We need a belt-driven air-conditioning compressor for a car maker, 500,000 a year. It bolts to the side of the engine and pumps R134a. Drivers complain when the old kind of system cuts in and out, so output has to follow the cooling load by itself: at least 140 cc a turn on a hot day, down to a tenth of its full output or less on a mild one, holding suction near 2 bar so the evaporator doesn't ice up. With the air conditioning off, only the pulley may turn.

It runs at up to 6,000 rpm continuously and delivers at up to 25 bar; the hardest pull is with 4 bar coming in. If the condenser blocks, it must vent itself by 42 bar. The drive has to pass 34 N m to the shaft, hot or cold. We get 12 V and at most 50 W, and the electrics will reach 120 °C. Keep it under 7.5 kg and within 260 mm long, 150 wide and 200 high, ports included.

The car side is fixed. Seen from behind, three crosswise M8 bolts each clamp a lug running from 49.5 mm left to 24.5 mm right of the shaft axis. Two are 65.5 mm above and below the axis; the third is 137.8 mm further back and 4.5 mm below it. The belt is a five-rib PK on a 115 mm pulley, centred 48 mm ahead of the front bolts. Both pipes come in from the upper right, 40 degrees above horizontal, with flat flanges 6 to 10 mm thick. Suction has an 18 mm spigot, centred 49 mm right of the axis, 46 mm above it and 16 mm ahead of the rear bolt, with an M8 screw 19 mm behind it and a 4 mm locating pin 24 mm to its upper left and 1 mm ahead. Discharge is 15 mm, centred 24.5 mm right of the axis, 92 mm above it and 66 mm ahead of that bolt, with its M8 screw 17 mm behind.

# The design

**What the engine and the gas ask**

- Compressing 159 cc from 4 to 25 bar takes about 127 J a turn (polytropic, exponent 1.1). 127 / 2π = 20 N m, or about 26 N m with 30% for losses.
- One 32 mm piston at 25 bar pushes with 804 mm² × 2.5 MPa = 2.0 kN. Two can push together, so the shaft needs a 4 kN thrust bearing.
- At 6,000 rpm and full stroke a piston sees 628² × 14.1 mm = 5,570 m/s². Every 10 g costs 56 N.

**Design decisions**

1. **Output that follows the load: a tilting swash plate.** A scroll is smooth, but its volume is fixed, so it would have to switch on and off. A wobble plate can vary its stroke, but needs a rod for each piston and a guide against rotation. A swash plate turns with the shaft and slides between shoes in the pistons. A bought bellows valve, set to 2 bar suction, lets discharge gas into the crank chamber; a 1.6 mm bleed drains it. More chamber pressure stands the plate up.

2. **Seven bores of 32 mm on an 82 mm circle.** At 19 degrees the stroke is 82 × tan 19° = 28.2 mm, which gives 159 cc. A plate that stops a degree short still gives 150. Five bores for the same volume would be 37.9 mm and reach 59.9 mm from the axis instead of 57, making the body about 6 mm wider.

3. **Short stroke without dead volume.** If the plate tilted about its own centre, the pistons would stop 41 × (tan 19° − tan 1°) = 13.4 mm lower at least stroke, and the trapped gas would only expand again. So it tilts about the shoe centre at top dead centre. Two ball-headed pins slide in slanted holes in the lug plate and keep the clearance near 0.5 mm. At 1 degree the stroke is 1.43 mm, or 5%.

4. **Light pistons, hard shoes.** The pistons are hollow 6061-T6 with a welded crown. Their backs run along the housing, which stops them spinning. The shoes are 100Cr6, picked by height for small play. The plate is hardened 42CrMo4 with 0.04 mm of brass on its rim.

5. **All reed valves in one clamped stack.** Two 0.4 mm spring-steel reeds lie on a 2.8 mm port plate. The discharge reed lifts 1.9 mm at its port: 20.4 mm of edge × 1.9 = 39 mm², more than the port's 33. The stack stands 0.1 mm above the block's rim, so the bolts clamp the gaskets and not the rim. An O-ring outside it seals to the air.

6. **Three A380 housings on seven M6 bolts.** The bolts pass between the bores. The crank chamber is rated at 16 bar: 1.6 MPa over a 60.8 mm radius is 19 kN, and the pistons' thrust adds up to 4 kN, against 7 × 8 kN of preload. Copper washers seal the heads, since the bolts run through the chamber.

7. **Discharge through a muffler on top.** The block and a separate manifold each form half, which puts the outlet where the pipe is. The sealed window of about 1,800 mm² has its centre inside the triangle of three M6 bolts: 4.5 kN at 25 bar, against 24 kN of preload. The corner without a bolt is dry. A relief valve here opens at 38 bar.

8. **A clutch with a standing coil.** A coil in the rotor would need slip rings. This one is fixed to the housing and pulls the armature over a 0.5 mm gap. Slots in rotor and armature make the field cross the gap four times. Three leaf springs carry the torque and pull the armature back.

9. **Belt load near its bearing.** The double-row 35 × 52 × 20 bearing is centred 1.5 mm from the middle of the belt, so the pull hardly tips it.

**Making 500,000 a year**

- Head, block, front housing and manifold: die-cast, then machined. They need draft, even walls and 0.5 mm of stock on machined faces.
- Lug plate, swash plate, hub and rotor: forged with 5 degrees of draft or tapered walls, then machined. Plate and guide holes are hardened and ground.
- Pistons: forged, turned and milled; the headed crown is friction-welded on before grinding and coating.
- Shaft: turned, splined, hardened and ground. The 11.5 mm neck lies just under the spline's root, so the hob can run out.
- Shoes and guide pins: cold-headed, hardened and ground.
- Reeds, leaves, retainer, gaskets, port plate and armature: stamped; the reeds' edges are polished.
- Coil cup: drawn. Manifold seal: rubber, cured in its gasket's window. Port caps: injection-moulded. Springs: coiled. Stop sleeve: sawn from tube and ground.
- Bought: bearings, seals, O-rings, control and relief valves, potted coil, plug, circlips, pins and screws.

**Assembly**

1. Press a needle bearing each into block and front housing, the dowels into the block and the coil's pin into the housing. Weld and finish the pistons.
2. Join swash plate, guide pins, spring, lug plate and shaft; fit the stop ring. Hang the pistons on the rim with their shoes.
3. Feed all seven pistons into the bores from the front. Add thrust bearing, O-ring and front housing.
4. From the rear, add the second thrust bearing, float spring and stop sleeve, then gasket, bolted valve stack, gasket, O-ring and head. Tighten the through bolts crosswise.
5. Fit lip seal, control valve and their circlips, then manifold and relief valve.
6. Fit coil, plug, pulley, and the riveted armature and hub. A shim sets the air gap.
7. Leak-test, fill with oil, and fit port pin, caps and screws.

**Check against the brief**

| Target | Verdict |
|---|---|
| 140 cc or more | Met: 159 cc |
| A tenth or less | Met by geometry: 5% |
| Suction near 2 bar | To be tested |
| 6,000 rpm continuous | To be tested; the piston bridge is estimated at 114 MPa against a fatigue limit of about 118, too close for an estimate, so it must be thickened before release. The bearings' life is still to be worked out |
| 25 bar delivery | Bolt preload suffices: 2.5 MPa over the head joint's whole 61.7 mm radius is about 30 kN, against 56; castings to be pressure-tested |
| Vents by 42 bar | Not shown yet: valve set to 38 bar, but its tolerance and the pressure at full flow have to be confirmed with its maker |
| 34 N m hot or cold | Missed hot: estimated 36 N m cold, 28 with the coil at 120 °C; the pump needs about 26. Before release the coil needs more copper, in a deeper cup and rotor, sized for 34 N m at 120 °C within 50 W; how deep has still to be worked out, as this adds weight and length |
| 12 V, 50 W | Met: 43 W |
| Electrics at 120 °C | Not shown: coil wire, potting, fuse and plug must be specified for it and heat-tested |
| Only the pulley turns when off | Met: 0.5 mm gap |
| 260 × 150 × 200 mm | Met: about 228 × 135 × 180, which leaves 32 mm of length for the deeper coil |
| 7.5 kg | 6.8 kg as drawn; to be weighed again with the larger coil, cup and rotor |
| Mounts, belt, pipes | Met: sizes as given, and each port has the M8 screw that clamps its pipe |

Weak spots still open:

- The tilting plate balances only at least stroke. At full stroke it is an estimated 880 g mm out: 0.00088 × 628² = 347 N at 6,000 rpm. The counterweights must be shifted toward full stroke, or the buyer asked whether the engine's bracket can take it.
- The hinge may lock if its friction reaches about 0.25. If measurements with oil come near that, the guide holes' slope must change, and the place of the pins' balls with it, to keep the top clearance.
- The discharge reed's roots may see 710 MPa, close to their limit of about 750, so edge finish matters, and the retainer needs a gentler bend than its 80 mm radius.
- The head's roof is 7 mm thick, with 4 mm ribs. With 5.5 and 3 mm it may reach 145 MPa at 38 bar, against a yield of 160, and at 42 bar it would yield (145 × 42 / 38 = 160). Even if the stress falls only in step with the thickness, 7 mm brings it to 160 × 5.5 / 7 = 126 MPa at 42 bar. It must still pass a burst test before release.
- The front housing's inner ribs are modelled with sharp feet; the casting's drawing must call for a 1 mm radius there, which isn't in the model yet.

The larger coil, with its deeper cup and rotor, isn't in the model yet.

design.py (build123d, millimetres) builds the pieces and their assembly, and ends with product, the parts list, where each made piece names the folder of its shop programs. Part 1 of 2:

FILE: design.py
"""Belt-driven variable swash plate compressor for a car's air conditioning, with magnetic clutch.

Pieces on the shaft line have z along the shaft, toward the rear head, and y up.
"""
from functools import cache
from math import acos, atan2, cos, degrees, radians, sin, tan

from build123d import *


def polar(r, angle):
    return r * cos(radians(angle)), r * sin(radians(angle))


# Cylinders: 7 x 32 x 28.2 stroke = 159 cc a turn
CYLINDERS, BORE, PITCH_R = 7, 32, 41
TILT_MIN, TILT_MAX = 1, 19
STEP = 360 / CYLINDERS
GAP_ANGLE = 70  # the gap between two bores that carries the discharge passage beside its bolt
BORE_ANGLES = [GAP_ANGLE + (k + 0.5) * STEP for k in range(CYLINDERS)]
BOLT_R, BOLT_HOLE, BOLT_LENGTH = 54, 6.6, 135
BOLTS = [polar(BOLT_R, GAP_ANGLE + k * STEP) for k in range(CYLINDERS)]
PASSAGE, PASSAGE_D, PASSAGE_DEPTH = (11, 57), 7, 24
CHANNEL = Pos(PASSAGE) * Rot(0, 0, GAP_ANGLE)
SUPPLY_ANGLE = GAP_ANGLE + 4 * STEP
SUPPLY_R, SUPPLY_D, SUPPLY_DEPTH = 23, 4, 10
SUPPLY = polar(SUPPLY_R, SUPPLY_ANGLE)  # control gas to the crank chamber
BLEED, BLEED_D = polar(55, GAP_ANGLE + 2 * STEP + 8.5), 1.6  # orifice from the crank chamber to suction, beside a bolt
DOWEL, DOWEL_TIGHT, DOWEL_SLIP, DOWEL_DEPTH, HEAD_DOWEL_DEPTH, EAR_R = 4, 3.98, 4.05, 6, 4.5, 6
FOOT_EAR, TOP_DOWEL = (0, -67.5), (25.5, 61)
REAR_DOWELS, FRONT_DOWELS = [FOOT_EAR, TOP_DOWEL], [FOOT_EAR, (66, 0)]
STOCK, FORGE_STOCK, DRAFT, FORGE_DRAFT, LEAD_IN = 0.5, 1, 2, 5, 0.5
PITCH = {4: 0.7, 6: 1, 8: 1.25}

# Rear head
BODY_R, SHOULDER_R, HEAD_H, ROOM_H, RING_R, WALL_R = 63, 61.2, 31, 26.5, 57.5, (36, 40)
ROOF_T, ROOF_RIB, ROOF_RIB_Z = 7, 4, 12  # over the discharge chamber
TOP_EAR = [(-8, 45, 6), (33, 42, 6), (31, 67, 7), (8, 66.8, 12), (-8, 61.5, 6)]
BOSS_HEIGHTS = [27, 27, 22, 28, 30, 30, 30]
RIM_BUMPS = [(52, 108, 7, 30), (55, 152, 5.5, 30), (56, 188, 5.2, 27), (56.4, 227, 5.5, 30.3)]  # radius, angle, size, height
MOUNT_X, MOUNT_HOLE = (-49.5, 24.5), 8.5  # all three lugs take M8 bolts
LUG_Y, LUG_Z, LUG_R, PAD_D, PAD_SPAN, PAD_H = -4.5, 43, 10, 19, 46.5, 56
EYE_L, LUG_SLOT, LUG_HOLLOW = 11, (-3.3, 5.8), 34.8  # length of a solid end; slot about the bolt's axis; top of the hollow under it
HEAD_THREAD, CHANNEL_WALL, RIB_TOP = 18, 3.2, (-12.7, 28.5)
PORT_ANGLE, PORT_THREAD = 40, 16
SUCTION_D, SUCTION_DEPTH, SUCTION_SCREW, SUCTION_PIN, PIN_DEPTH = 18, 24, (0, 19), (24, -1), 6
SUCTION = Plane(Vector(67, 3.5, 27).rotate(Axis.Z, PORT_ANGLE), (*polar(1, PORT_ANGLE + 90), 0), (*polar(1, PORT_ANGLE), 0))
BARREL = Pos(SUCTION.origin.X, SUCTION.origin.Y) * Rot(0, 0, PORT_ANGLE)
VALVE_ANGLE, VALVE_Z, VALVE_MOUTH, VALVE_CLIP = PORT_ANGLE - 90, 19, 36, 33
VALVE = Plane((*SUPPLY, VALVE_Z), (*polar(1, VALVE_ANGLE + 90), 0), (*polar(1, VALVE_ANGLE), 0))
VALVE_BORES = [(16, 12, 29), (14, -3, 7), (12, -14, -7)]  # diameter, floor, O-ring
VALVE_STEPS = [VALVE_CLIP, *[floor for _, floor, _ in VALVE_BORES]]
RING_LEAD, LEAD_ROUND = 20, 2  # lead-in of each step, to ISO 3601-2: angle, and radius of its edge
CLIP_BORE = VALVE_BORES[0][0] + 2 * LEAD_IN  # wider than the outer O-ring, which passes the circlip's groove untouched
VALVE_FEEDS, FEED_D = [24, 0, -12], 3  # suction, crank and discharge drillings

# Valve stack, between beaded gaskets of rubber-coated steel, in a recess of the block
GASKET_T, REED_T, PLATE_T, RETAINER_T, BEAD_W, BEAD_H = 0.3, 0.4, 2.8, 2, 0.8, 0.15
STACK_R, STACK_PLAY, LOBE, LOBE_R, LOBE_BLEND = 59.8, 0.1, (10, 51.3), 12, 20  # the lobe takes in the passage and keys the sheets
REED_PINS, REED_PIN_D = [polar(10, k * STEP) for k in (1.5, 4.5)], 3
SUCTION_HOLE, DISCHARGE_HOLE = (47.5, 9), (29.5, 6.5)  # radius, diameter
NOTCH_R, NOTCH_D, NOTCH_DEPTH, REED_TIP = 50.4, 16, 1.2, 57.8  # a wide notch leaves the tip free, however the sheets lie in their recess
REED_ROOT, REED_ANGLE, STAR_R, RETAINER_ANGLE, RETAINER_BEND = 27, 2.8, 14, 7, 80

# Cylinder block
BLOCK_L, BLOCK_R, BOX_TOP, BOX_BACK, FOOT_END = 48, 63.8, 66.5, 1, 14
RIM_GAP, GLAND_W = 0.1, 1.9  # the rim stops short of the head, so that the bolts clamp the stack
RING_GROOVE, RING_CORD = (59.8, 2, 1.15), 1.5  # radius, width, depth
SPRING_BORE, SPRING_BORE_L, NEEDLE_DEPTH, COVER_THREAD = 24.2, 27, 15, 13

# Manifold: x across, y toward the pulley, z up from its joint face
COVER_X, COVER_Y, COVER_H, SEAT_H, BOSS_FOOT, MUFFLER_H = (-47.5, 43.5), (5, 52), 15, 7.5, 9, 9
COVER_BOLTS = [(-39.5, 14), (-39.5, 44), (33, 44)]
# The window under pressure has its centre well inside the three bolts; the corner that has no bolt is dry
WINDOW = [(-42, 22, 3), (17, 22, 5), (26, 35, 5), (26, 47, 3), (-33, 47, 3), (-33, 37, 3.5), (-42, 37, 3)]
MUFFLER = [(-20, 22, 1.3), (17, 22, 5), (26, 35, 5), (26, 47, 3), (-20, 47, 3), (-20, 33, 2), (-34, 33, 3), (-34, 24.8, 3), (-20, 24.8, 1.3)]
DRY_POCKET = [(21, 10.5, 2), (37, 10.5, 3), (37, 35, 2), (32.5, 35, 2), (21, 18, 3)]
SEAL_BEAD, SQUEEZE = 1.5, 0.24
RELIEF_AT, RELIEF_SEAT, RELIEF_THREAD, RELIEF_RING, CARRIER_T = (-17, 35), 14.5, 8, 9, 0.8
DISCHARGE_D, DISCHARGE_DEPTH, THROAT_D, THROAT_DEPTH, THROAT_AT, DISCHARGE_SCREW, SCREW_PROUD = 15, 9, 9, 26, (2.5, 0), (-17, 0), 6
DISCHARGE = Plane((24.5, 23, 24.5), (0, 1, 0), (cos(radians(PORT_ANGLE)), 0, sin(radians(PORT_ANGLE))))

# Front housing, from its joint face
CRANK_R, RIB_START, CRANK_L, THRUST_SEAT, BOLT_SEAT, FRONT_L, COIL_SEAT, BEARING_SEAT, NOSE_END = 57.5, 52, 61.5, 64, 68, 68.5, 73, 82.5, 107.5
JOINT_R, COIL_D, NOSE_D, SEAL_D, SEAL_SEAT, SEAL_W = 62.2, 40, 35, 28, 77, 7
OIL_D, OIL_ANGLE, OIL_L, OIL_GROOVE = 3.2, 28, 9, (4, 1.5)  # hole to the shaft seal; width and depth of the groove that feeds it
OIL_HOLE = Pos(0, 11.5, -SEAL_SEAT) * Rot(-OIL_ANGLE, 0, 0)
FRONT_LUG_Y, FRONT_LUG_Z, FRONT_LUG_R = 65.5, -43, 8
COIL_PIN, COIL_PIN_D, COIL_PIN_DEPTH, LEAD_HOLE, PLUG_SCREW, PLUG_SEAT, PLUG_THREAD = (0, -34), 3, 3, (0, 36), (-20, 63), FRONT_L - 0.5, 8
# Bearings HK1612, AXK4565, AXK1024 and 35x52x20: bore, outside, width
NEEDLE, FRONT_THRUST, REAR_THRUST, PULLEY_BEARING = (16, 22, 12), (45, 65, 5), (10, 24, 4), (NOSE_D, 52, 20)
NEEDLE_SEAT, ROTOR_BORE = NEEDLE[1] - 0.03, PULLEY_BEARING[1] - 0.02  # press fits; 22 R6 for the drawn cups
# Circlips to DIN 471 and 472: groove diameter, thickness, other diameter; their eyes are left off
STOP_CLIP, NOSE_CLIP, SEAL_CLIP, VALVE_RING = (17, 1.2, 21.5), (33, 1.5, 41), (29.4, 1.2, 23.5), (17.8, 1, 13.5)
COIL_CLIP, BEVEL, BEVEL_W, TAKE_UP = (36.5, 1.75, 46.3), 15, 2.5, 0.6  # a bevelled ring, which wedges deeper until the coil is tight

# Rotating group
PISTON_D, PISTON_L, BARREL_END, FOOT_L, HALF_GAP, BRIDGE_X, WING_R = 31.94, 55, 9, 13.2, 6.5, 10, 57
BRIDGE_FILLET, WING_END = 3.5, 6.5  # behind their end the wings are turned down with the barrel, to enter the bore
HOLLOW_D, HOLLOW_L, CAP_L, CAP_T = 25, 40, 6, 3
SHOE_R, SHOE_D, SOLE_D, SOLE_RELIEF, SHOE_TOP, SHOE_PLAY = 9, 15, 12.6, 0.3, 8.7, 0.02  # the sole stays on the plate at full tilt
SWASH_R, SWASH_T, SWASH_HUB_R, SWASH_BOSS, SWASH_HOLE = 50, 5.5, 31.5, (15, 4.5), 18.15
RIM_COAT = 0.04
SOLE_Z = SWASH_T / 2 + RIM_COAT + SHOE_PLAY / 2  # room for the rim's coat; shoes are picked by height to set the play
BALL_AT, BALL_D, GUIDE_D, PIN_D, PIN_ANGLE, PIN_FREE, PIN_L, PIN_FACE = (16, 30, -29.5), 12.94, 13, 9, 42, 14, 27, 24
PIN_SHANK, BALL_FLAT, BRACKET_H = PIN_D + 0.03, 4, 26
LUG_PLATE_R, LUG_HUB_R, LUG_HUB_H, LUG_BORE, SPIGOT, GUIDE_SPAN = 49.5, 25, 12.5, 17, (22.45, 1.5), (-2, 18)
ARM_Y, ARM_H, LUG_WEIGHT_H = (15, 44.5), 31.5, (9, 11.5)  # the counterweight is lower where the pistons come nearest
SHAFT_D, JOURNAL_D, SEAT_D, NECK_D, PILOT_D = 18, 15.99, 17.05, 11.5, 9.9
MODULE, TEETH, SPLINE_L, SPLINE_PLAY, NECK_L, SHAFT_THREAD = 0.8, 17, 14.5, 0.04, 9, 15
DESTROKE_SPRING, FLOAT_SPRING = (24, 2), (22, 2.5)  # outside diameter, wire
SLEEVE_D, SLEEVE_WALL, END_FLOAT = 16, 1.5, 0.2

# Clutch
PULLEY_R, ROTOR_W, FACE_T, RECESS_R, ROTOR_LIP, ROTOR_SEAT = 57.5, 28, 4.5, (31.5, 50.5), 24, 2.5
GROOVES, GROOVE_PITCH, GROOVE_ANGLE, GROOVE_DEPTH, GROOVE_ROOT = 5, 3.56, 40, 3.4, 0.6  # ISO 9981 profile PK
FLUX_SLOTS, FLUX_W, FLUX_COUNT, STAKES = [(35, 48), (48.5, 53)], 4, 6, 6  # radius and sweep of each ring of slots
CUP_R, CUP_T, CUP_H, CUP_BEND = 50, 3.5, 26, 7
AIR_GAP, ARMATURE_T, ARMATURE_R, ARMATURE_SLOTS, SHIM_T = 0.5, 4.8, (29, 54), 42, 0.5
HUB_R, HUB_L, FLANGE_T, HUB_SPLINE_L, HUB_BORE, HUB_RELIEF, SHIM_SEAT = 11, 15.5, 3, 12, 12.2, 15.6, 0.4
LEAVES, LEAF_T, LEAF_W, LEAF_L, LEAF_FLAT, LEAF_BEND, RIVET_R, RIVET_HOLE, RIVET_SINK = 3, 0.7, 12, 41, 8, 4, 24.5, 4.1, (7.5, 3.2)

# Stations along the shaft, from the rear head's joint face
PLATE_Z = -GASKET_T - PLATE_T
DECK_Z = PLATE_Z - REED_T - GASKET_T
JOINT_Z = DECK_Z - BLOCK_L
RIM_H, GLAND_Z = -DECK_Z - RIM_GAP, -DECK_Z - RING_GROOVE[2]  # over the deck
TOP_Z = PLATE_Z - REED_T - 0.5 - PISTON_L  # shoe centre at top dead centre, with 0.5 over the crown
LUG_PLATE_Z = JOINT_Z - THRUST_SEAT + FRONT_THRUST[2]
SHOULDER_Z = LUG_PLATE_Z + LUG_HUB_H
FACE_Z = JOINT_Z - BEARING_SEAT - PULLEY_BEARING[2] - ROTOR_SEAT
HUB_Z = FACE_Z - AIR_GAP - ARMATURE_T
SHAFT_END_Z, REAR_THRUST_Z = HUB_Z + 2 * SHIM_T, -28
AXIS_HEIGHT = FRONT_LUG_Y + FRONT_LUG_R


def swash_place(tilt):
    """The plate tilts about the shoe centre at top dead centre, so that the top clearance stays."""
    return Pos(0, 0, TOP_Z - PITCH_R * tan(radians(tilt))) * Rot(tilt, 0, 0)


SWASH = swash_place(TILT_MIN)
BALL_START, BALL_END = ((swash_place(tilt) * Pos(BALL_AT)).position for tilt in (TILT_MIN, TILT_MAX))
GUIDE_ANGLE = round(degrees(atan2(BALL_START.Z - BALL_END.Z, BALL_END.Y - BALL_START.Y)), 1)
GUIDES = [Pos(side * BALL_START.X, BALL_START.Y, BALL_START.Z - LUG_PLATE_Z) * Rot(-90 - GUIDE_ANGLE, 0, 0) for side in (-1, 1)]
PINS = [Pos(side * BALL_AT[0], *BALL_AT[1:]) * Rot(90 - PIN_ANGLE, 0, 0) for side in (-1, 1)]
WEIGHT_H = round((swash_place(TILT_MAX).position.Z - SHOULDER_Z - SWASH_HUB_R * sin(radians(TILT_MAX))) / cos(radians(TILT_MAX)), 2)
STOP_Z = round(SWASH.position.Z + SWASH_BOSS[1] + STOP_CLIP[0] / 2 * tan(radians(TILT_MIN)), 2)
WEB_Z = -SWASH_T / 2 - FORGE_STOCK
DESTROKE_L = round(SWASH.position.Z + WEB_Z - DESTROKE_SPRING[0] / 2 * tan(radians(TILT_MIN)) - SHOULDER_Z, 2)
FLOAT_L = PLATE_Z - REED_T - REAR_THRUST_Z - REAR_THRUST[2]
RIVETS = [Rot(0, 0, k * 360 / LEAVES) * Pos(RIVET_R, 0, 0) for k in range(LEAVES)]


def outline(*points):
    """A flat outline through (x, y) or (x, y, corner radius)."""
    with BuildSketch() as sketch:
        Polygon(*[p[:2] for p in points], align=None)
        for x, y, radius in (p for p in points if len(p) > 2 and p[2]):
            fillet(sketch.vertices().sort_by_distance((x, y, 0))[0], radius)
    return sketch.sketch


def oblong(x0, x1, y0, y1, radius=0):
    return outline((x0, y0, radius), (x1, y0, radius), (x1, y1, radius), (x0, y1, radius))


def sector(r0, r1, start, end, radius):
    with BuildSketch() as sketch:
        with BuildLine():
            arcs = [CenterArc((0, 0), r, start, end - start) for r in (r0, r1)]
            for t in (0, 1):
                Line(arcs[0] @ t, arcs[1] @ t)
        make_face()
        fillet(sketch.vertices(), radius)
    return sketch.sketch


def turned(*points):
    """A solid of revolution about z through (r, z) or (r, z, corner radius)."""
    with BuildPart() as part:
        with BuildSketch(Plane.XZ):
            add(outline(*points))
        revolve(axis=Axis.Z)
    return part.part


def ring(r0, r1, z0, z1):
    return turned((r0, z0), (r1, z0), (r1, z1), (r0, z1))


def boss(r, z0, z1, angle=DRAFT, edge=0):
    """A round boss that narrows from z0 to z1."""
    return turned((0, z0), (r, z0), (r - abs(z1 - z0) * tan(radians(angle)), z1, edge), (0, z1))


def drafted(sketch, z0, z1, angle=DRAFT, edge=0):
    """A pad that narrows from its outline at z0 to z1."""
    way = 1 if z1 > z0 else -1
    with BuildPart() as part:
        with BuildSketch(Plane.XY.offset(z0)):
            add(sketch)
        extrude(amount=z1 - z0)
        if angle:
            draft(part.faces().sort_by(Axis.Z)[1:-1], Plane((0, 0, z0), z_dir=(0, 0, way)), angle)
        if edge:
            fillet(part.faces().sort_by(Axis.Z)[-(way > 0)].edges(), edge)
    return part.part


def drilled(d, depth):
    """The room of a drilled hole, from z = 0 down, with its 140 degree point."""
    return turned((0, 0), (d / 2, 0), (d / 2, -depth), (0, -depth - d / 2 * tan(radians(20))))


def tapped(d, depth):
    return ring(0, d / 2, -depth, 0) + drilled(round(d - PITCH[d], 1), depth + 3 * PITCH[d])


def reamed(d, depth):
    return ring(0, d / 2, -depth - 0.5, 0) + drilled(round(d - 0.2, 1), depth + 1.5)


def bored(d, depth, angle=30, edge=0):
    """A bore from z = 0 down, with a lead-in for an O-ring or a piston."""
    return turned((0, 0), (d / 2 + LEAD_IN, 0), (d / 2, -LEAD_IN / tan(radians(angle)), edge), (d / 2, -depth), (0, -depth))


def cut(room, *places):
    """Takes a room out of the piece in hand, at each place."""
    with Locations(*places or [Pos()]):
        add(room, mode=Mode.SUBTRACT)


def put(solid, *places):
    with Locations(*places or [Pos()]):
        add(solid)


def beyond(z, way=1):
    """All that a facing cut at z takes off."""
    return ring(0, 120, z, z + 10 * way)


def around(radius):
    """A place on the centre line of each bore."""
    return [Rot(0, 0, a) * Pos(radius, 0) for a in BORE_ANGLES]


FLIP = Rot(180, 0, 0)


def scallop(drop):
    """A hollow in the shoulder at the upper left."""
    return Pos(*polar(55, 136), -drop) * turned((0, 26), (4.5, 26, 9), (11, HEAD_H - 0.1, 9), (16, HEAD_H + 0.7), (16, 34), (0, 34))


@cache
def head_rooms():
    """Suction ring and discharge chamber, with the channel that crosses the ring."""
    lean, half = ROOM_H * tan(radians(DRAFT)), PASSAGE_D / 2
    wall = turned((WALL_R[0] - 0.3, 0), (WALL_R[1] + 0.3, 0), (WALL_R[1] + 2, 40), (WALL_R[0] - 2, 40))
    with BuildPart() as rooms:
        add(turned((WALL_R[1], -STOCK), (RING_R, -STOCK), (RING_R - 0.8, 21.5, 5), (51, ROOM_H + 0.5, 4), (WALL_R[1] + lean, ROOM_H + 0.5, 2)))
        cut(scallop(4.5))
        add(drafted(sector(42, 54, 56, 80, 2), 20, 28.3, edge=1.5))
        cut(drafted(oblong(BOLT_R - 6.5, BOLT_R + 12, -6.5, 6.5, 6.4), -STOCK, HEAD_H, -1.5), *[Rot(0, 0, GAP_ANGLE + k * STEP) for k in range(CYLINDERS)])
        cut(drafted(oblong(0, 12, -18, 7), 11, HEAD_H, -1.5), Pos(BOLTS[4]) * Rot(0, 0, PORT_ANGLE))  # web from a boss to the valve's barrel and the wall
        cut(drafted(oblong(-30, 12, -half - CHANNEL_WALL, half + CHANNEL_WALL), -STOCK, HEAD_H, -1.5), CHANNEL)
        with BuildPart():  # the discharge chamber's roof has ribs toward the bolts
            add(boss(WALL_R[0], -STOCK, HEAD_H - ROOF_T, edge=3))
            with BuildPart():  # both roofs rise under the lug's ends, and the ring's into the port's barrel
                put(drafted(oblong(-8.5, 8.5, -6, 6, 3), 20, LUG_HOLLOW, edge=2), (MOUNT_X[0] + 12, LUG_Y), (MOUNT_X[1] - 12, LUG_Y))
                put(drafted(oblong(-25, -14, -7, 7, 3), 20, 35.5, edge=2.5), BARREL)
                cut(wall)
            cut(drafted(oblong(4, WALL_R[1], -ROOF_RIB / 2, ROOF_RIB / 2), ROOF_RIB_Z, 40, -DRAFT), *[Rot(0, 0, GAP_ANGLE + k * STEP) for k in (0, 1, 2, 3, 6)])
            cut(boss(6, ROOF_RIB_Z - 0.5, 40, -DRAFT) - boss(3, 0, HEAD_H - ROOF_T, edge=1.5))
        put(drafted(oblong(-32, half, -half, half, half - 0.1), -STOCK, HEAD_H - ROOF_T - 3, 1.5, 2), CHANNEL)
        put(drafted(oblong(-15, 2.4, -2.8, 2.8, 2.7), 18, 28, 1.5, 1.2), CHANNEL)
        cut(drafted(oblong(SUPPLY_R - 3.5, 39, -3.5, 3.5, 3.4), -STOCK, HEAD_H, -1.5), Rot(0, 0, SUPPLY_ANGLE))
        with BuildPart(mode=Mode.SUBTRACT):  # barrel round the control valve
            with BuildSketch(VALVE.offset(-18.5)):
                add(outline((-9, -10, 8), (9, -10, 8), (9.8, 12), (-9.8, 12)))
            with BuildSketch(VALVE.offset(48)):
                add(outline((-11.5, -12, 10), (11.5, -12, 10), (12.3, 12), (-12.3, 12)))
            loft()
            split(bisect_by=Plane(VALVE.offset(-18.5).origin + (0, 0, 12), z_dir=VALVE.z_dir + (0, 0, 0.04)))
    return rooms.part


def port_cores():
    with BuildPart() as cores:
        add(boss(SUCTION_D / 2 - 0.4, 1, STOCK - SUCTION_DEPTH, 1.5, 1))
        put(boss(3.5, 3 - SUCTION_DEPTH, -34, 1.5, 2), (0, 4.5))  # cores the barrel's end
        put(boss(3.1, 1, -PORT_THREAD - 1, 1.5, 1), SUCTION_SCREW)
        put(boss(2, 1, -19, 1.5, 1), (-6.3, 11.8), (6.3, 11.8))  # pockets in the pad and its arm
        put(boss(2.5, 1, -10, 1.5, 1), (15.5, -0.3))
        put(boss(2.3, 1, -16, 1.5, 1), (29.7, -0.2))
        put(drafted(oblong(24.8, 30.3, -19.7, -7.3, 2.5), 1, -15, 1.5, 1.5))  # pocket in the ear, behind the arm
        put(boss(DOWEL / 2 - 0.2, 1, -2 * PIN_DEPTH - 2, 1.5, 0.5), SUCTION_PIN)
    return SUCTION * cores.part


def valve_cores():
    """The valve's bore, and a pocket beside its mouth, well above the suction ring."""
    with BuildPart() as cores:
        add(turned((0, 45), (7.9, 45), (7, 12.5), (6.7, 12.5), (6.2, -2.5), (5.7, -2.5), (5.3, -13.5), (0, -13.5)))
        add(drafted(oblong(-14.6, -10.2, 1, 8.5, 2.1), 45, 29.5, 1, 1))
        put(boss(2.3, 45, 23, 1, 1), (-11.9, 6.6))
    return VALVE * cores.part

def lug_cores_aslant(way):
    """A slot under the lug, which stops short of the solid end, and a lead for the drill."""
    pull, end = VALVE.z_dir if way > 0 else -SUCTION.z_dir, Vector(MOUNT_X[way > 0], LUG_Y, LUG_Z)
    slide = Plane(end, pull.rotate(Axis.Z, 90), pull)
    with BuildPart() as cores:
        for depth, size in ((8, 4.1), (-14, 3.6)):
            with BuildSketch(slide.offset(depth)):
                Ellipse(size * abs(pull.X), size)
        loft()
        add(Plane(end, z_dir=(way, 0, 0)) * (ring(0, MOUNT_HOLE / 2 - 0.3, -20, 0) + ring(0, 20, 0, 20)), mode=Mode.INTERSECT)
        with BuildPart():
            put(drafted(oblong(-way * 16, 0, *LUG_SLOT, 1.5), 22, -10, 1), Pos(-way * EYE_L, 0) * slide.location)
            add(drafted(oblong(end.X - way * 20, end.X + way * 30, -60, LUG_Y + 5, 2), 20, 60, 0), mode=Mode.INTERSECT)
    return cores.part


@cache
def rear_head_casting():
    middle = sum(MOUNT_X) / 2
    with BuildPart() as head:
        add(turned((0, -STOCK), (BODY_R, -STOCK), (SHOULDER_R, 23, 9), (53, HEAD_H, 7), (0, HEAD_H)))
        cut(scallop(0))
        for at, height in zip(BOLTS, BOSS_HEIGHTS):
            put(boss(8.6, -STOCK, height, edge=3.5), at)
        for radius, angle, size, height in RIM_BUMPS:
            put(boss(size, 12, height, edge=2.5), polar(radius, angle))
        for start, end, edge in ((196, 259, 4.5), (264, 334, 2.5), (8, 34, 2.5)):  # the shoulder is filled out here
            add(drafted(sector(40, SHOULDER_R - 0.5, start, end, 5), 18, HEAD_H, edge=edge))
        add(drafted(sector(48, BODY_R - 0.1, 322, 338, 3.5), -STOCK, HEAD_H - 0.3, 1.5, 2))  # square lobe
        put(boss(2, 28, HEAD_H + 0.5, 8, 1), polar(57.5, 226))  # pip
        add(drafted(outline(*TOP_EAR), -STOCK, HEAD_H, 6, 2.5))
        put(drafted(oblong(-EAR_R, EAR_R, -EAR_R, 15, 5.9), -STOCK, 8.5, edge=2), FOOT_EAR)
        put(turned((0, 28), (10.2, 28), (9.9, 33.6, 1), (8.9, 34.8), (8.7, 36, 0.4), (0, 36)), polar(BOLT_R, GAP_ANGLE))
        cut(turned((0, HEAD_H - 1.2), (4, HEAD_H - 1.2, 15), (12, HEAD_H + 0.4), (0, HEAD_H + 0.4)), (41, -5))  # dimple
        add(drafted(outline((34, 0.5, 2), (57, 11, 2), (51, 25, 2), (30, 20, 2)), 29, HEAD_H + 0.6, 10, 0.5))  # land under the port

        # Mounting lug with two pads and a cored pocket
        with BuildPart():
            with BuildSketch(Plane.YZ.offset(MOUNT_X[0] - 2)):
                with Locations((LUG_Y, 0)):
                    add(outline((-19, 29), (19, 29), (19, HEAD_H - 0.2), (LUG_R + 0.5, HEAD_H - 0.2, 5), (LUG_R - 0.3, LUG_Z + LUG_R, 9.5),
                                (0.3 - LUG_R, LUG_Z + LUG_R, 9.5), (-LUG_R - 0.5, HEAD_H - 0.2, 2), (-19, HEAD_H - 0.2)))
            extrude(amount=MOUNT_X[1] - MOUNT_X[0] + 4)
            add(drafted(oblong(MOUNT_X[0] - 1.2, MOUNT_X[1] + 1.2, -30, 30), 28, PAD_H, 1.5), mode=Mode.INTERSECT)
        put(boss(PAD_D / 2 + 0.3, LUG_Z + 2, PAD_H, 1.5, 0.5), (middle - PAD_SPAN / 2, LUG_Y), (middle + PAD_SPAN / 2, LUG_Y))
        put(drafted(oblong(-21, 21, -9.7, 9.7, 2), LUG_Z + 2, LUG_Z + LUG_R + 0.3, edge=1), (middle, LUG_Y))
        cut(drafted(oblong(-12.5, 12.5, -6.8, 6.8, 2.5), LUG_Z + LUG_R + 1, HEAD_H, edge=1.2), (middle, LUG_Y))

        # Rib above the lug
        put(turned((0, -4), (6, -3, 3), (6, 22), (0, 22)), Pos(*RIB_TOP, HEAD_H - 3.5) * Rot(0, 0, -7) * Rot(90, 0, 0))
        put(boss(4.3, 28, 35, 5, 1.2), RIB_TOP)

        # Suction port: barrel, screw boss with a domed end, and an arm for the pin
        put(turned((0, -10), (12.2, -10), (12.4, -38, 2.5), (0, -40)), SUCTION.location)
        with BuildPart(mode=Mode.PRIVATE) as pad:
            flanks = outline((-15.8, -12.5, 12.5), (15.8, -12.5, 12.5), (7.3, 27.5, 8.5), (-7.3, 27.5, 8.5))
            add(drafted(flanks, -14, STOCK, 1))
            with BuildSketch(Plane.XY.offset(-14)):
                add(flanks)
                split(bisect_by=Plane.YZ)
            revolve(axis=Axis((0, 0, -14), (0, 1, 0)), revolution_arc=180)
            add(drafted(outline((5, -5.5), (35, -5, 3), (34.5, 4.5, 3), (5, 5)), -14, STOCK, 1))
        put(pad.part, SUCTION.location)
        put(boss(2.6, 0, 15, edge=2), SUCTION.location * Pos(11, 3, -15.5) * Rot(0, 0, 12) * Rot(-90, 0, 0))  # bead from the barrel up to the screw boss
        put(boss(3.5, 24, HEAD_H - 0.2, edge=0.5), polar(54.5, 58))  # fills the corner behind the arm

        for room in (head_rooms(), port_cores(), valve_cores(), lug_cores_aslant(-1), lug_cores_aslant(1)):
            cut(room)
        cut(boss(2.4, -STOCK, HEAD_THREAD + 5, 1.5, 1), *BOLTS[1:])
        cut(boss(2.4, -STOCK, 27.5, 1, 0.3), BOLTS[0])  # reaches up into the round pad
        cut(boss(DOWEL / 2 - 0.25, -STOCK, HEAD_DOWEL_DEPTH + 1, 1.5, 0.5), TOP_DOWEL)
    return head.part


def make_rear_head():
    with BuildPart() as head:
        add(rear_head_casting())
        cut(beyond(0, -1))
        cut(tapped(6, HEAD_THREAD), *[Pos(at) * FLIP for at in BOLTS])
        cut(reamed(DOWEL_SLIP, HEAD_DOWEL_DEPTH), *[Pos(at) * FLIP for at in REAR_DOWELS])
        for x, way in zip(MOUNT_X, (-1, 1)):
            cut(drafted(oblong(-13, 13, HEAD_H + 1.5, 60), x, x + 3 * way, 0), Pos(0, LUG_Y) * Plane.YZ.location)
        cut(ring(0, MOUNT_HOLE / 2, *MOUNT_X), Pos(0, LUG_Y, LUG_Z) * Plane.YZ.location)
        port = SUCTION.location
        cut(ring(0, 60, 0, 3), port)
        cut(bored(SUCTION_D, SUCTION_DEPTH), port)
        cut(tapped(8, PORT_THREAD), port * Pos(SUCTION_SCREW))
        cut(reamed(DOWEL_TIGHT, PIN_DEPTH), port * Pos(SUCTION_PIN))
        cut(ring(0, 9, VALVE_MOUTH, VALVE_MOUTH + 12), VALVE.location)
        cut(ring(0, CLIP_BORE / 2, VALVE_CLIP, VALVE_MOUTH), VALVE.location)
        for (d, floor, _), top in zip(VALVE_BORES, VALVE_STEPS):
            cut(bored(d, top - floor, RING_LEAD, LEAD_ROUND), VALVE.offset(top).location)
        cut(ring(0, VALVE_RING[0] / 2, VALVE_CLIP, VALVE_CLIP + VALVE_RING[1] + 0.1), VALVE.location)
        cut(ring(0, FEED_D / 2, -VALVE_Z, 0), *[VALVE.origin + VALVE.z_dir * s for s in VALVE_FEEDS])
    return head.part


def barrel(grow=0):
    return turned((0, -BLOCK_L - STOCK), (BLOCK_R + grow, -BLOCK_L - STOCK), (BODY_R + grow, RIM_H + STOCK), (0, RIM_H + STOCK))


def joint_outline(grow=0):
    """The outline of the sheets between block and head: a circle with a blended lobe."""
    lobe, far, near = Vector(LOBE), STACK_R + LOBE_BLEND, LOBE_R + LOBE_BLEND
    half = degrees(acos((far**2 + lobe.length**2 - near**2) / (2 * far * lobe.length)))
    blends = [lobe.normalized().rotate(Axis.Z, side * half) * far for side in (-1, 1)]
    rim, tip = [at * (STACK_R + grow) / far for at in blends], [lobe + (at - lobe) * (LOBE_R + grow) / near for at in blends]
    with BuildSketch() as sketch:
        with BuildLine():
            ThreePointArc(rim[1], (0, -STACK_R - grow), rim[0])
            RadiusArc(rim[0], tip[0], LOBE_BLEND - grow)
            RadiusArc(tip[0], tip[1], -LOBE_R - grow)
            RadiusArc(tip[1], rim[1], LOBE_BLEND - grow)
        make_face()
    return sketch.sketch


PAD = Plane((0, BOX_TOP, -DECK_Z), (1, 0, 0), (0, 1, 0))  # the manifold's joint face, with the manifold's axes


@cache
def pad_cores():
    """The muffler's lower half with a well at the discharge passage, dry pockets, and the manifold's bolt holes."""
    half = PASSAGE_D / 2 + 0.2
    with BuildPart() as cores:
        with BuildPart():
            for pocket in (outline(*WINDOW), outline(*DRY_POCKET), oblong(-32, 3.5, 12, 17.5, 2), oblong(18, 26, 9.5, 17.5, 2), oblong(32.5, 37.5, 25, 37, 2.4)):
                put(drafted(pocket, 2, -25), PAD.location)
            cut(barrel(-2.3))
        put(drafted(oblong(PASSAGE[0] - half, PASSAGE[0] + half, 23.5, 44, 3.4), 2, PASSAGE[1] - BOX_TOP - 3, edge=3), PAD.location)
        for x, y in COVER_BOLTS:
            put(boss(2.4, 2, -21 if x < 0 else -16, 1.5, 1), PAD.location * Pos(x, y))
    return cores.part


@cache
def block_cores():
    """Bores and bearing seat, and between the bores pockets inside and bolt ways outside."""
    front, back = -BLOCK_L - STOCK, STOCK
    pocket = outline((14.3, -6.5, 3), (21, -6, 4), (29, 0, 2.5), (21, 6, 4), (14.3, 6.5, 3))
    bolt_way = outline((43.5, 0, 3), (50.3, -5.8, 12), (56, -14, 1.6), (58.4, 0, 20), (56, 14, 1.6), (50.3, 5.8, 12))
    beside_passage = outline((43.5, 0, 3), (50.3, -5.8, 12), (55.8, -13.2, 1.7), (58.3, -2, 12), (58, 4, 3.8), (48, 4, 4))
    with BuildPart() as cores:
        put(boss(BORE / 2 - 0.3, front, back, 1), *around(PITCH_R))
        add(boss(NEEDLE[1] / 2 - 0.3, front, 1 - SPRING_BORE_L, 1.5))
        for k in range(CYLINDERS):
            put(drafted(pocket, front, -4, 1, 1), Rot(0, 0, GAP_ANGLE + k * STEP))
            put(drafted(bolt_way if k else beside_passage, front, back, 0.8), Rot(0, 0, GAP_ANGLE + k * STEP))
    return cores.part


@cache
def block_casting():
    front, back = -BLOCK_L - STOCK, RIM_H + STOCK
    with BuildPart() as block:
        add(barrel())
        add(drafted(outline((-47.4, 38), (42, 38), (42, 70), (-47, 70)), front, -BOX_BACK, 0.6))
        split(bisect_by=PAD.offset(STOCK), keep=Keep.BOTTOM)
        add(drafted(outline((-54.2, 28), (-44, 40), (-44, 53.5), (-54.2, 42.8, 3)), -FOOT_END, -BOX_BACK, 1))
        add(drafted(outline(*TOP_EAR), -BOX_BACK - 1, back, 1))
        put(drafted(oblong(-4.4, 4.4, -EAR_R, 15, 4.3), front, back, 0.6), FOOT_EAR)  # ears for the dowels
        put(drafted(oblong(-8, 4.5, -3.7, 3.7, 3.6), front, front + 9.5, edge=2), FRONT_DOWELS[1])
        with BuildPart(mode=Mode.SUBTRACT):  # window under the manifold, and the pocket in the foot below it
            add(drafted(oblong(-43, -22, 52, 59.5, 2), -BOX_BACK, -BOX_BACK - 3, 5))
            add(drafted(oblong(-34, -22.3, 50, 59.2, 2), -BOX_BACK - 2, -BOX_BACK - 6, 3))
            add(drafted(outline((-52.3, 36.7, 1.1), (-42.2, 47.5, 1.1), (-47.2, 47.5, 2), (-52.3, 42.1, 2)), -BOX_BACK, -BOX_BACK - 8, 2))
            cut(barrel(0.1))
        cut(pad_cores())
        cut(block_cores())
        cut(drafted(joint_outline(-0.3), back, STOCK))
        cut(boss(SPRING_BORE / 2 - 0.3, STOCK, 1 - SPRING_BORE_L, 1.5))
        cut(boss(PASSAGE_D / 2 - 0.3, STOCK, -17, 1.5, 1), PASSAGE)
        cut(boss(DOWEL / 2 - 0.25, back, RIM_H - DOWEL_DEPTH - 1, 1.5, 0.5), TOP_DOWEL)
    return block.part


def make_block():
    with BuildPart() as block:
        add(block_casting())
        cut(beyond(RIM_H))
        cut(drafted(joint_outline(STACK_PLAY), 0, RIM_H, 0))
        cut(drafted(joint_outline(GLAND_W), GLAND_Z, RIM_H, 0))  # the stack's edge is the inner wall of this groove
        cut(beyond(-BLOCK_L, -1))
        cut(beyond(0), PAD.location)
        cut(Pos(0, 0, -BLOCK_L) * FLIP * bored(BORE, BLOCK_L), *around(PITCH_R))
        cut(ring(0, NOTCH_D / 2, -NOTCH_DEPTH, 0), *around(NOTCH_R))
        cut(ring(0, NEEDLE_SEAT / 2, -BLOCK_L, NEEDLE_DEPTH - BLOCK_L))
        cut(ring(0, SPRING_BORE / 2, -SPRING_BORE_L, 0))
        cut(drilled(SUPPLY_D, SUPPLY_DEPTH), SUPPLY)
        cut(drilled(PASSAGE_D, PASSAGE_DEPTH), PASSAGE)
        cut(tapped(6, COVER_THREAD), *[PAD.location * Pos(at) for at in COVER_BOLTS])
        cut(reamed(DOWEL_TIGHT, DOWEL_DEPTH), *[(*at, RIM_H) for at in REAR_DOWELS], *[Pos(*at, -BLOCK_L) * FLIP for at in FRONT_DOWELS])
        radius, width, depth = RING_GROOVE
        cut(ring(radius - width / 2, radius + width / 2, -BLOCK_L, depth - BLOCK_L))
    return block.part


def leaning(sketch, z0, z1):
    """A room in the manifold. Its die opens square to the port, so the walls lean."""
    lean = tan(radians(PORT_ANGLE))
    with BuildPart() as room:
        for z, inset in ((z0, 0), (z1, abs(z1 - z0) * 0.05)):
            with BuildSketch(Plane((-z * lean, 0, z))):
                add(sketch)
                if inset:
                    offset(amount=-inset)
        loft(ruled=True)
    return room.part


@cache
def muffler():
    """The muffler's upper half, which meets the port's throat."""
    with BuildPart() as room:
        add(leaning(outline(*MUFFLER), -STOCK, MUFFLER_H))
        cut(leaning(oblong(-0.5, 14, -6.5, 6.5, 6), MUFFLER_H + 1, RELIEF_SEAT - RELIEF_THREAD), RELIEF_AT)  # boss for the relief valve's thread
    return room.part


@cache
def dry_pockets():
    """They lighten the tower and the corner under the port, outside the seal."""
    with BuildPart() as pockets:
        add(leaning(outline(*DRY_POCKET), -STOCK, MUFFLER_H))
        add(leaning(oblong(-23, 30, 10.5, 18, 2.5), -STOCK, MUFFLER_H))
        add(leaning(outline((-2, 11.3, 2.5), (36.5, 11.3, 2), (36.5, 15, 1.5), (27, 17, 5), (-2, 17, 2.5)), MUFFLER_H - 3, 13))
        with BuildPart():
            add(leaning(outline((5, 11.5, 2.5), (35, 11.5, 1.5), (27, 17.5, 3), (5, 17.5, 2.5)), MUFFLER_H - 3, 24))
            split(bisect_by=Plane.YZ.offset(-11))
    return pockets.part


def outlet_cores():
    with BuildPart() as cores:
        add(boss(DISCHARGE_D / 2 - 0.3, 1, STOCK - DISCHARGE_DEPTH, 1.5))
        put(boss(THROAT_D / 2 - 0.3, 1 - DISCHARGE_DEPTH, 1 - THROAT_DEPTH, 1.5), THROAT_AT)
        put(boss(3.1, 1, -PORT_THREAD - 3, 1.5, 1), DISCHARGE_SCREW)
    return DISCHARGE * cores.part


@cache
def manifold_casting():
    with BuildPart() as cover:
        add(drafted(oblong(*COVER_X, *COVER_Y, 6), -STOCK, COVER_H, 3, 4.5))
        with BuildSketch(Plane.XZ):  # the roof falls to the right
            add(outline((27, COVER_H + 1), (33, 13.5, 6), (COVER_X[1] + 2, 1), (50, 1), (50, COVER_H + 1)))
        extrude(amount=-60, mode=Mode.SUBTRACT)
        for x, y in COVER_BOLTS:  # recesses that open to the corners
            across, along = (1 if x > 0 else -1), (1 if y > 30 else -1)
            recess = outline(*[(u * across, v * along, r) for u, v, r in ((-7.5, -7.5, 7), (20, -7.5, 0), (20, 20, 0), (3, 20, 0), (-7.5, 3, 5))])
            cut(drafted(recess, SEAT_H, COVER_H + 1, -12), (x, y))
        add(drafted(oblong(-15.5, 17, 2.8, 24, 6), SEAT_H, 28.5, edge=3))  # tower, in two lobes
        add(drafted(oblong(0, 17.5, 2.3, 15, 5), SEAT_H, 27, edge=3))
        for (at, _), r, sides, foot in ((DISCHARGE_SCREW, 8.8, (3, 29.5), BOSS_FOOT), ((0, 0), 11.5, (-1, 32.5), 4)):
            with BuildPart():  # screw boss and port, filled down to the roof
                put(drafted(outline((at - r - 2.5, -30), (at + r + 2.5, -30), (at + r + 0.2, r + 0.5, r + 0.3), (at - r - 0.2, r + 0.5, r + 0.3)), -34, STOCK, 1), DISCHARGE.location)
                y = DISCHARGE.origin.Y + at
                add(drafted(oblong(*sides, y - r - 1.5, y + r + 1.5, 7), foot, 45, 1.5), mode=Mode.INTERSECT)
        add(drafted(oblong(-15, 30, COVER_Y[0] - 0.5, 9, 1.5), BOSS_FOOT, -STOCK, 2))  # the wall under the overhang leans outward
        with BuildPart():  # the screw boss ends below in a shallow V
            with BuildSketch(Plane.XZ.offset(5)):
                add(outline((3, BOSS_FOOT), (9, 3, 3), (30, 7), (30, BOSS_FOOT)))
            extrude(amount=-12)
            add(drafted(oblong(-8, 29.4, -3.4, 14, 7), BOSS_FOOT, 2, 10), mode=Mode.INTERSECT)
        cut(muffler())
        cut(dry_pockets())
        cut(leaning(oblong(24, 34.5, -0.2, 4.1, 1.9), 4, 11.7))  # pocket under the screw boss
        cut(outlet_cores())
    return cover.part


def make_manifold():
    with BuildPart() as cover:
        add(manifold_casting())
        cut(beyond(0, -1))
        cut(ring(0, BOLT_HOLE / 2, 0, COVER_H), *COVER_BOLTS)
        cut(ring(0, 4, 0, COVER_H) + ring(0, 8, RELIEF_SEAT, COVER_H + 1), RELIEF_AT)
        port = DISCHARGE.location
        cut(drafted(oblong(-30, 15, -14, 14), 0, 3, 0), port)
        cut(bored(DISCHARGE_D, DISCHARGE_DEPTH) + Pos(THROAT_AT) * drilled(THROAT_D, THROAT_DEPTH), port)
        cut(tapped(8, PORT_THREAD), port * Pos(DISCHARGE_SCREW))
    return cover.part


FRONT_LUGS = [Pos(0, side * FRONT_LUG_Y, FRONT_LUG_Z) * Plane.YZ.location for side in (1, -1)]


def lug_cores(way):
    """Pins that core the lugs from one end to the middle."""
    return [place * boss(MOUNT_HOLE / 2 - 0.2, MOUNT_X[way > 0] + way, sum(MOUNT_X) / 2 + way, 1.3, 1) for place in FRONT_LUGS]


def crank_core():
    """The crank chamber, with a rib on each side of every bolt, and a groove that leads oil in behind the thrust bearing."""
    with BuildPart() as core:
        add(turned((0, STOCK), (CRANK_R - 0.3, STOCK), (CRANK_R - 1, -CRANK_L, 2), (32, -CRANK_L), (32, 0.3 - THRUST_SEAT), (24, 0.3 - THRUST_SEAT), (23.7, -69, 1.5), (18, -69.5, 1.5),
                   (17.7, -73.5, 1.5), (14.5, -73.5, 1.5), (14, 0.3 - THRUST_SEAT), (10.6, 0.3 - THRUST_SEAT), (10.2, -SEAL_SEAT - STOCK), (0, -SEAL_SEAT - STOCK)))
        rib = drafted(oblong(-3.4, 6, -2, 2, 1.8), -CRANK_L - 0.5, -RIB_START - 0.5, edge=1)
        cut(rib, *[Rot(0, 0, GAP_ANGLE + k * STEP) * Pos(BOLT_R, side * 5.4) for k in range(CYLINDERS) for side in (-1, 1)])
        add(drafted(oblong(-OIL_GROOVE[0] / 2, OIL_GROOVE[0] / 2, 20, 36.5, 1.8), 1 - CRANK_L, -THRUST_SEAT - OIL_GROOVE[1], 3, 0.5))
    return core.part

@cache
def front_housing_casting():
    """Crank chamber, nose for the clutch, and two mounting lugs."""
    with BuildPart() as housing:
        add(turned((0, STOCK), (JOINT_R, STOCK), (BODY_R, FRONT_LUG_Z), (BODY_R - 0.5, -FRONT_L, 4), (30.5, -FRONT_L, 1.5), (30, -COIL_SEAT - 0.3),
                   (COIL_D / 2 + 0.8, -COIL_SEAT - 0.3), (COIL_D / 2 + STOCK, -BEARING_SEAT - STOCK), (NOSE_D / 2 + 1, -BEARING_SEAT - STOCK),
                   (NOSE_D / 2 + STOCK, -NOSE_END - STOCK), (0, -NOSE_END - STOCK)))
        for (x, y), end in zip([*FRONT_DOWELS, PLUG_SCREW], (STOCK, STOCK, -PLUG_SEAT)):  # ribs for the dowels and the plug's screw
            put(drafted(oblong(-14, 4.6, -4.4, 4.4, 4.3), FRONT_LUG_Z, end, 1), Pos(x, y) * Rot(0, 0, degrees(atan2(y, x))))
        put(drafted(oblong(-3.8, 3.8, -3.8, 8, 3.7), 1 - FRONT_L, -COIL_SEAT - 0.3), COIL_PIN)  # boss for the pin that keeps the coil from turning
        for side in (1, -1):  # crosswise mounting lugs on webs
            with BuildPart():
                with BuildSketch(Plane.YZ.offset(MOUNT_X[0] - 2)):
                    with Locations((side * FRONT_LUG_Y, FRONT_LUG_Z)):
                        Circle(FRONT_LUG_R)
                    with Locations((side * 48, FRONT_LUG_Z)):
                        Rectangle(30, 5)
                extrude(amount=MOUNT_X[1] - MOUNT_X[0] + 4)
                plan = oblong(MOUNT_X[0] - 0.8, MOUNT_X[1] + 0.8, -80, 80)
                add(drafted(plan, FRONT_LUG_Z, FRONT_LUG_Z + 10) + drafted(plan, FRONT_LUG_Z, FRONT_LUG_Z - 10), mode=Mode.INTERSECT)
        cut(crank_core())
        cut(boss(SEAL_D / 2 - 0.4, -NOSE_END - STOCK, -SEAL_SEAT - STOCK, 1.5))
        for pin in lug_cores(-1) + lug_cores(1):
            cut(pin)
    return housing.part


CRANK_BORE = [(CRANK_R, 0), (CRANK_R, 1.5 - RIB_START), (CRANK_R - 1.5, -RIB_START)]
THRUST_BORE = [(FRONT_THRUST[1] / 2 + 0.1, 1 - CRANK_L), (FRONT_THRUST[1] / 2 + 0.1, -THRUST_SEAT), (NEEDLE[1] / 2 - 1, -THRUST_SEAT)]
NOSE_BORE = [(SEAL_D / 2 + LEAD_IN, -NOSE_END), (SEAL_D / 2, 1 - NOSE_END), (SEAL_D / 2, -SEAL_SEAT), (NEEDLE_SEAT / 2, -SEAL_SEAT), (NEEDLE_SEAT / 2, 1 - THRUST_SEAT)]
NOSE = [(NOSE_D / 2 - 0.5, -NOSE_END), (NOSE_D / 2, 0.5 - NOSE_END), (NOSE_D / 2, -BEARING_SEAT), (COIL_D / 2, -BEARING_SEAT), (COIL_D / 2, -COIL_SEAT), (39, -COIL_SEAT)]
NOSE_GROOVES = [(NOSE_CLIP, -BEARING_SEAT - PULLEY_BEARING[2], NOSE_D / 2), (SEAL_CLIP, -SEAL_SEAT - SEAL_W, SEAL_D / 2)]


def coil_ring(r0, r1, lift=0):
    """The bevelled ring's section between two radii, from the cup's floor forward. With a lift it is the groove, which runs in under the cup."""
    root, t = COIL_CLIP[0] / 2, COIL_CLIP[1]
    return [(r1, lift), (r0, lift), (r0, (root + BEVEL_W - r0) * tan(radians(BEVEL)) - t), (root + BEVEL_W, -t), (r1, -t)]


COIL_GROOVE = [(r, z - COIL_SEAT - CUP_T) for r, z in coil_ring(COIL_CLIP[0] / 2, COIL_CLIP[2] / 2, 0.45)]


def make_front_housing():
    with BuildPart() as housing:
        add(front_housing_casting())
        cut(beyond(0))
        cut(beyond(-NOSE_END, -1))
        for bore in (CRANK_BORE, THRUST_BORE, NOSE_BORE):
            cut(turned((0, bore[0][1]), *bore, (0, bore[-1][1])))
        cut(turned(*NOSE, (NOSE[-1][0], -NOSE_END)))
        for (d, t, _), z, r in NOSE_GROOVES:
            cut(ring(d / 2, r, z - t - 0.1, z))
        cut(turned(*COIL_GROOVE))
        cut(ring(0, OIL_D / 2, -2, OIL_L), OIL_HOLE)
        cut(ring(0, BOLT_HOLE / 2, -FRONT_L, 2 - RIB_START) + ring(0, 7, -FRONT_L, -BOLT_SEAT), *BOLTS)
        cut(reamed(DOWEL_SLIP, DOWEL_DEPTH), *FRONT_DOWELS)
        cut(reamed(COIL_PIN_D - 0.02, COIL_PIN_DEPTH), Pos(*COIL_PIN, -COIL_SEAT) * FLIP)
        cut(tapped(4, PLUG_THREAD), Pos(*PLUG_SCREW, -PLUG_SEAT) * FLIP)
        for x, way in zip(MOUNT_X, (-1, 1)):
            cut(ring(0, FRONT_LUG_R + 0.5, x, x + 2 * way), *FRONT_LUGS)
        cut(ring(0, MOUNT_HOLE / 2, *MOUNT_X), *FRONT_LUGS)
    return housing.part


def spline(play):
    """The corners of an involute spline with 25 degree flanks, widened by play."""
    pitch_r, corners = MODULE * TEETH / 2, []
    flank = [(pitch_r - 1.25 * MODULE, 7.2), (pitch_r, 5.3), (pitch_r + MODULE, 1.5)]  # radius, half the tooth's angle
    for k in range(TEETH):
        for side, points in ((-1, flank), (1, flank[::-1])):
            corners += [polar(r + 2 * play, k * 360 / TEETH + side * (half + degrees(play / r))) for r, half in points]
    return corners


def shaft_profile():
    """(r, z) from z = 0, in four runs: spline, neck, front journal with press seat, and swash seat with rear journal."""
    shoulder, rear, neck = SHOULDER_Z - SHAFT_END_Z, REAR_THRUST_Z - SHAFT_END_Z, SPLINE_L + NECK_L
    tip, seat, step = MODULE * (TEETH / 2 + 1), shoulder - LUG_HUB_H - SPIGOT[1], JOINT_Z + 1 - SHAFT_END_Z
    return ([(tip - 0.8, 0), (tip, 0.8)], [(tip, SPLINE_L - 2.5), (NECK_D / 2, SPLINE_L + 1), (NECK_D / 2, neck)],
            [(JOURNAL_D / 2 - 0.4, neck), (JOURNAL_D / 2, neck + 1.5), (JOURNAL_D / 2, seat - 1), (SEAT_D / 2, seat + 1), (SEAT_D / 2, shoulder)],
            [(SHAFT_D / 2, shoulder), (SHAFT_D / 2, step - 1), (JOURNAL_D / 2, step + 1), (JOURNAL_D / 2, rear), (PILOT_D / 2, rear), (PILOT_D / 2, rear + 3.5), (PILOT_D / 2 - 0.5, rear + 4)])


def make_shaft():
    profile = sum(shaft_profile(), [])
    with BuildPart() as shaft:
        add(turned((0, 0), *profile, (0, profile[-1][1])))
        with BuildSketch():
            Circle(SHAFT_D / 2)
            Polygon(*spline(0), align=None, mode=Mode.SUBTRACT)
        extrude(amount=SPLINE_L + 1, mode=Mode.SUBTRACT)
        cut(ring(STOP_CLIP[0] / 2, SHAFT_D / 2, 0, STOP_CLIP[1] + 0.1), (0, 0, STOP_Z - SHAFT_END_Z))
        cut(tapped(6, SHAFT_THREAD), FLIP)
    return shaft.part


@cache
def lug_plate_forging():
    with BuildPart() as plate:
        disc = FRONT_THRUST[1] / 2 + 1
        add(turned((0, -FORGE_STOCK), (disc + 0.5, -FORGE_STOCK), (disc, 5, 1.5), (LUG_HUB_R + 1.5, 5, 3),
                   (LUG_HUB_R + 0.5, LUG_HUB_H + FORGE_STOCK, 1.5), (0, LUG_HUB_H + FORGE_STOCK)))
        add(boss(SPIGOT[0] + FORGE_STOCK, -FORGE_STOCK, -FORGE_STOCK - SPIGOT[1], FORGE_DRAFT))
        add(drafted(sector(15, LUG_PLATE_R, 180, 360, 5), -FORGE_STOCK, LUG_WEIGHT_H[0], FORGE_DRAFT, 1.5))  # counterweight
        put(drafted(sector(15, LUG_PLATE_R - 2.5, -20, 20, 4), LUG_WEIGHT_H[0] - 1, LUG_WEIGHT_H[1], FORGE_DRAFT, 1.5), Rot(0, 0, 204), Rot(0, 0, 336))
        for guide in GUIDES:
            x = guide.position.X
            with BuildPart():  # arm; its inner face is square to the guide hole
                add(drafted(oblong(x - 11.5, x + 11.5, *ARM_Y, 9), -FORGE_STOCK, ARM_H, FORGE_DRAFT))
                split(bisect_by=Plane(guide).offset(GUIDE_SPAN[0]), keep=Keep.TOP)
    return plate.part


def make_lug_plate():
    with BuildPart() as plate:
        add(lug_plate_forging())
        cut(beyond(0, -1) - ring(0, SPIGOT[0], -SPIGOT[1], 0))
        cut(turned((0, LUG_HUB_H), (LUG_HUB_R + 1, LUG_HUB_H), (LUG_HUB_R + 1, 40), (0, 40)))
        cut(ring(0, LUG_BORE / 2, -SPIGOT[1], LUG_HUB_H))
        cut(ring(0, GUIDE_D / 2, *GUIDE_SPAN), *GUIDES)
    return plate.part


@cache
def swash_plate_forging():
    with BuildPart() as plate:
        rim, back = SWASH_R + FORGE_STOCK, SWASH_BOSS[1] + FORGE_STOCK
        add(turned((0, WEB_Z), (rim + 0.7, WEB_Z), (rim, -WEB_Z, 1.5), (SWASH_BOSS[0] + 4, -WEB_Z), (SWASH_BOSS[0] + 1, back), (0, back)))
        with BuildPart():
            for pin in PINS:  # brackets of the guide pins; their backs slope with the pins
                x = pin.position.X
                add(drafted(oblong(x - 10, x + 10, 0, 28, 5), WEB_Z + 1, -BRACKET_H, FORGE_DRAFT, 1.5))
            split(bisect_by=Plane(BALL_AT, z_dir=(0, *polar(1, 90 - PIN_ANGLE))).offset(-8.5))
            with BuildPart():  # counterweight; its inner edge leans away, to clear the spring at full tilt
                add(drafted(sector(16.5, SWASH_HUB_R + 2.3, 170, 370, 4), WEB_Z + 1, -WEIGHT_H - FORGE_STOCK, FORGE_DRAFT, 1.5))
                cut(boss(DESTROKE_SPRING[0] / 2 + 1.7, 0, -30, -TILT_MAX))
            cut(boss(DESTROKE_SPRING[0] / 2 + 0.5, WEB_Z + 1, -30, -4))
    return plate.part


def swash_rim():
    half = SWASH_T / 2
    return [(SWASH_HUB_R, -half), (SWASH_R - 0.3, -half), (SWASH_R, 0.3 - half), (SWASH_R, half - 0.3), (SWASH_R - 0.3, half), (SWASH_BOSS[0] + 3, half), SWASH_BOSS]


def make_swash_plate():
    with BuildPart() as plate:
        add(swash_plate_forging())
        cut(turned((SWASH_HUB_R, -30), *swash_rim(), (0, SWASH_BOSS[1]), (0, 10), (60, 10), (60, -30)))
        cut(drafted(oblong(-35, 35, -35, -3), -WEIGHT_H, -30, 0))
        cut(ring(0, SWASH_HOLE / 2, -SWASH_HOLE / 2, SWASH_HOLE / 2), Pos(), Rot(-TILT_MAX, 0, 0))  # flared, so that the plate can tilt
        cut(ring(0, PIN_FACE / 2, PIN_FREE, 0), *PINS)
        cut(reamed(PIN_D, PIN_L - PIN_FREE), *[pin * Pos(0, 0, PIN_FREE) * FLIP for pin in PINS])
    return plate.part


def make_guide_pin():
    with BuildPart() as pin:
        add(turned((0, 0), (PIN_SHANK / 2, 0), (PIN_SHANK / 2, PIN_L - 0.5), (PIN_SHANK / 2 - 0.4, PIN_L), (0, PIN_L)))
        Sphere(BALL_D / 2)
        split(bisect_by=Plane.XY.offset(-BALL_FLAT))
    return pin.part
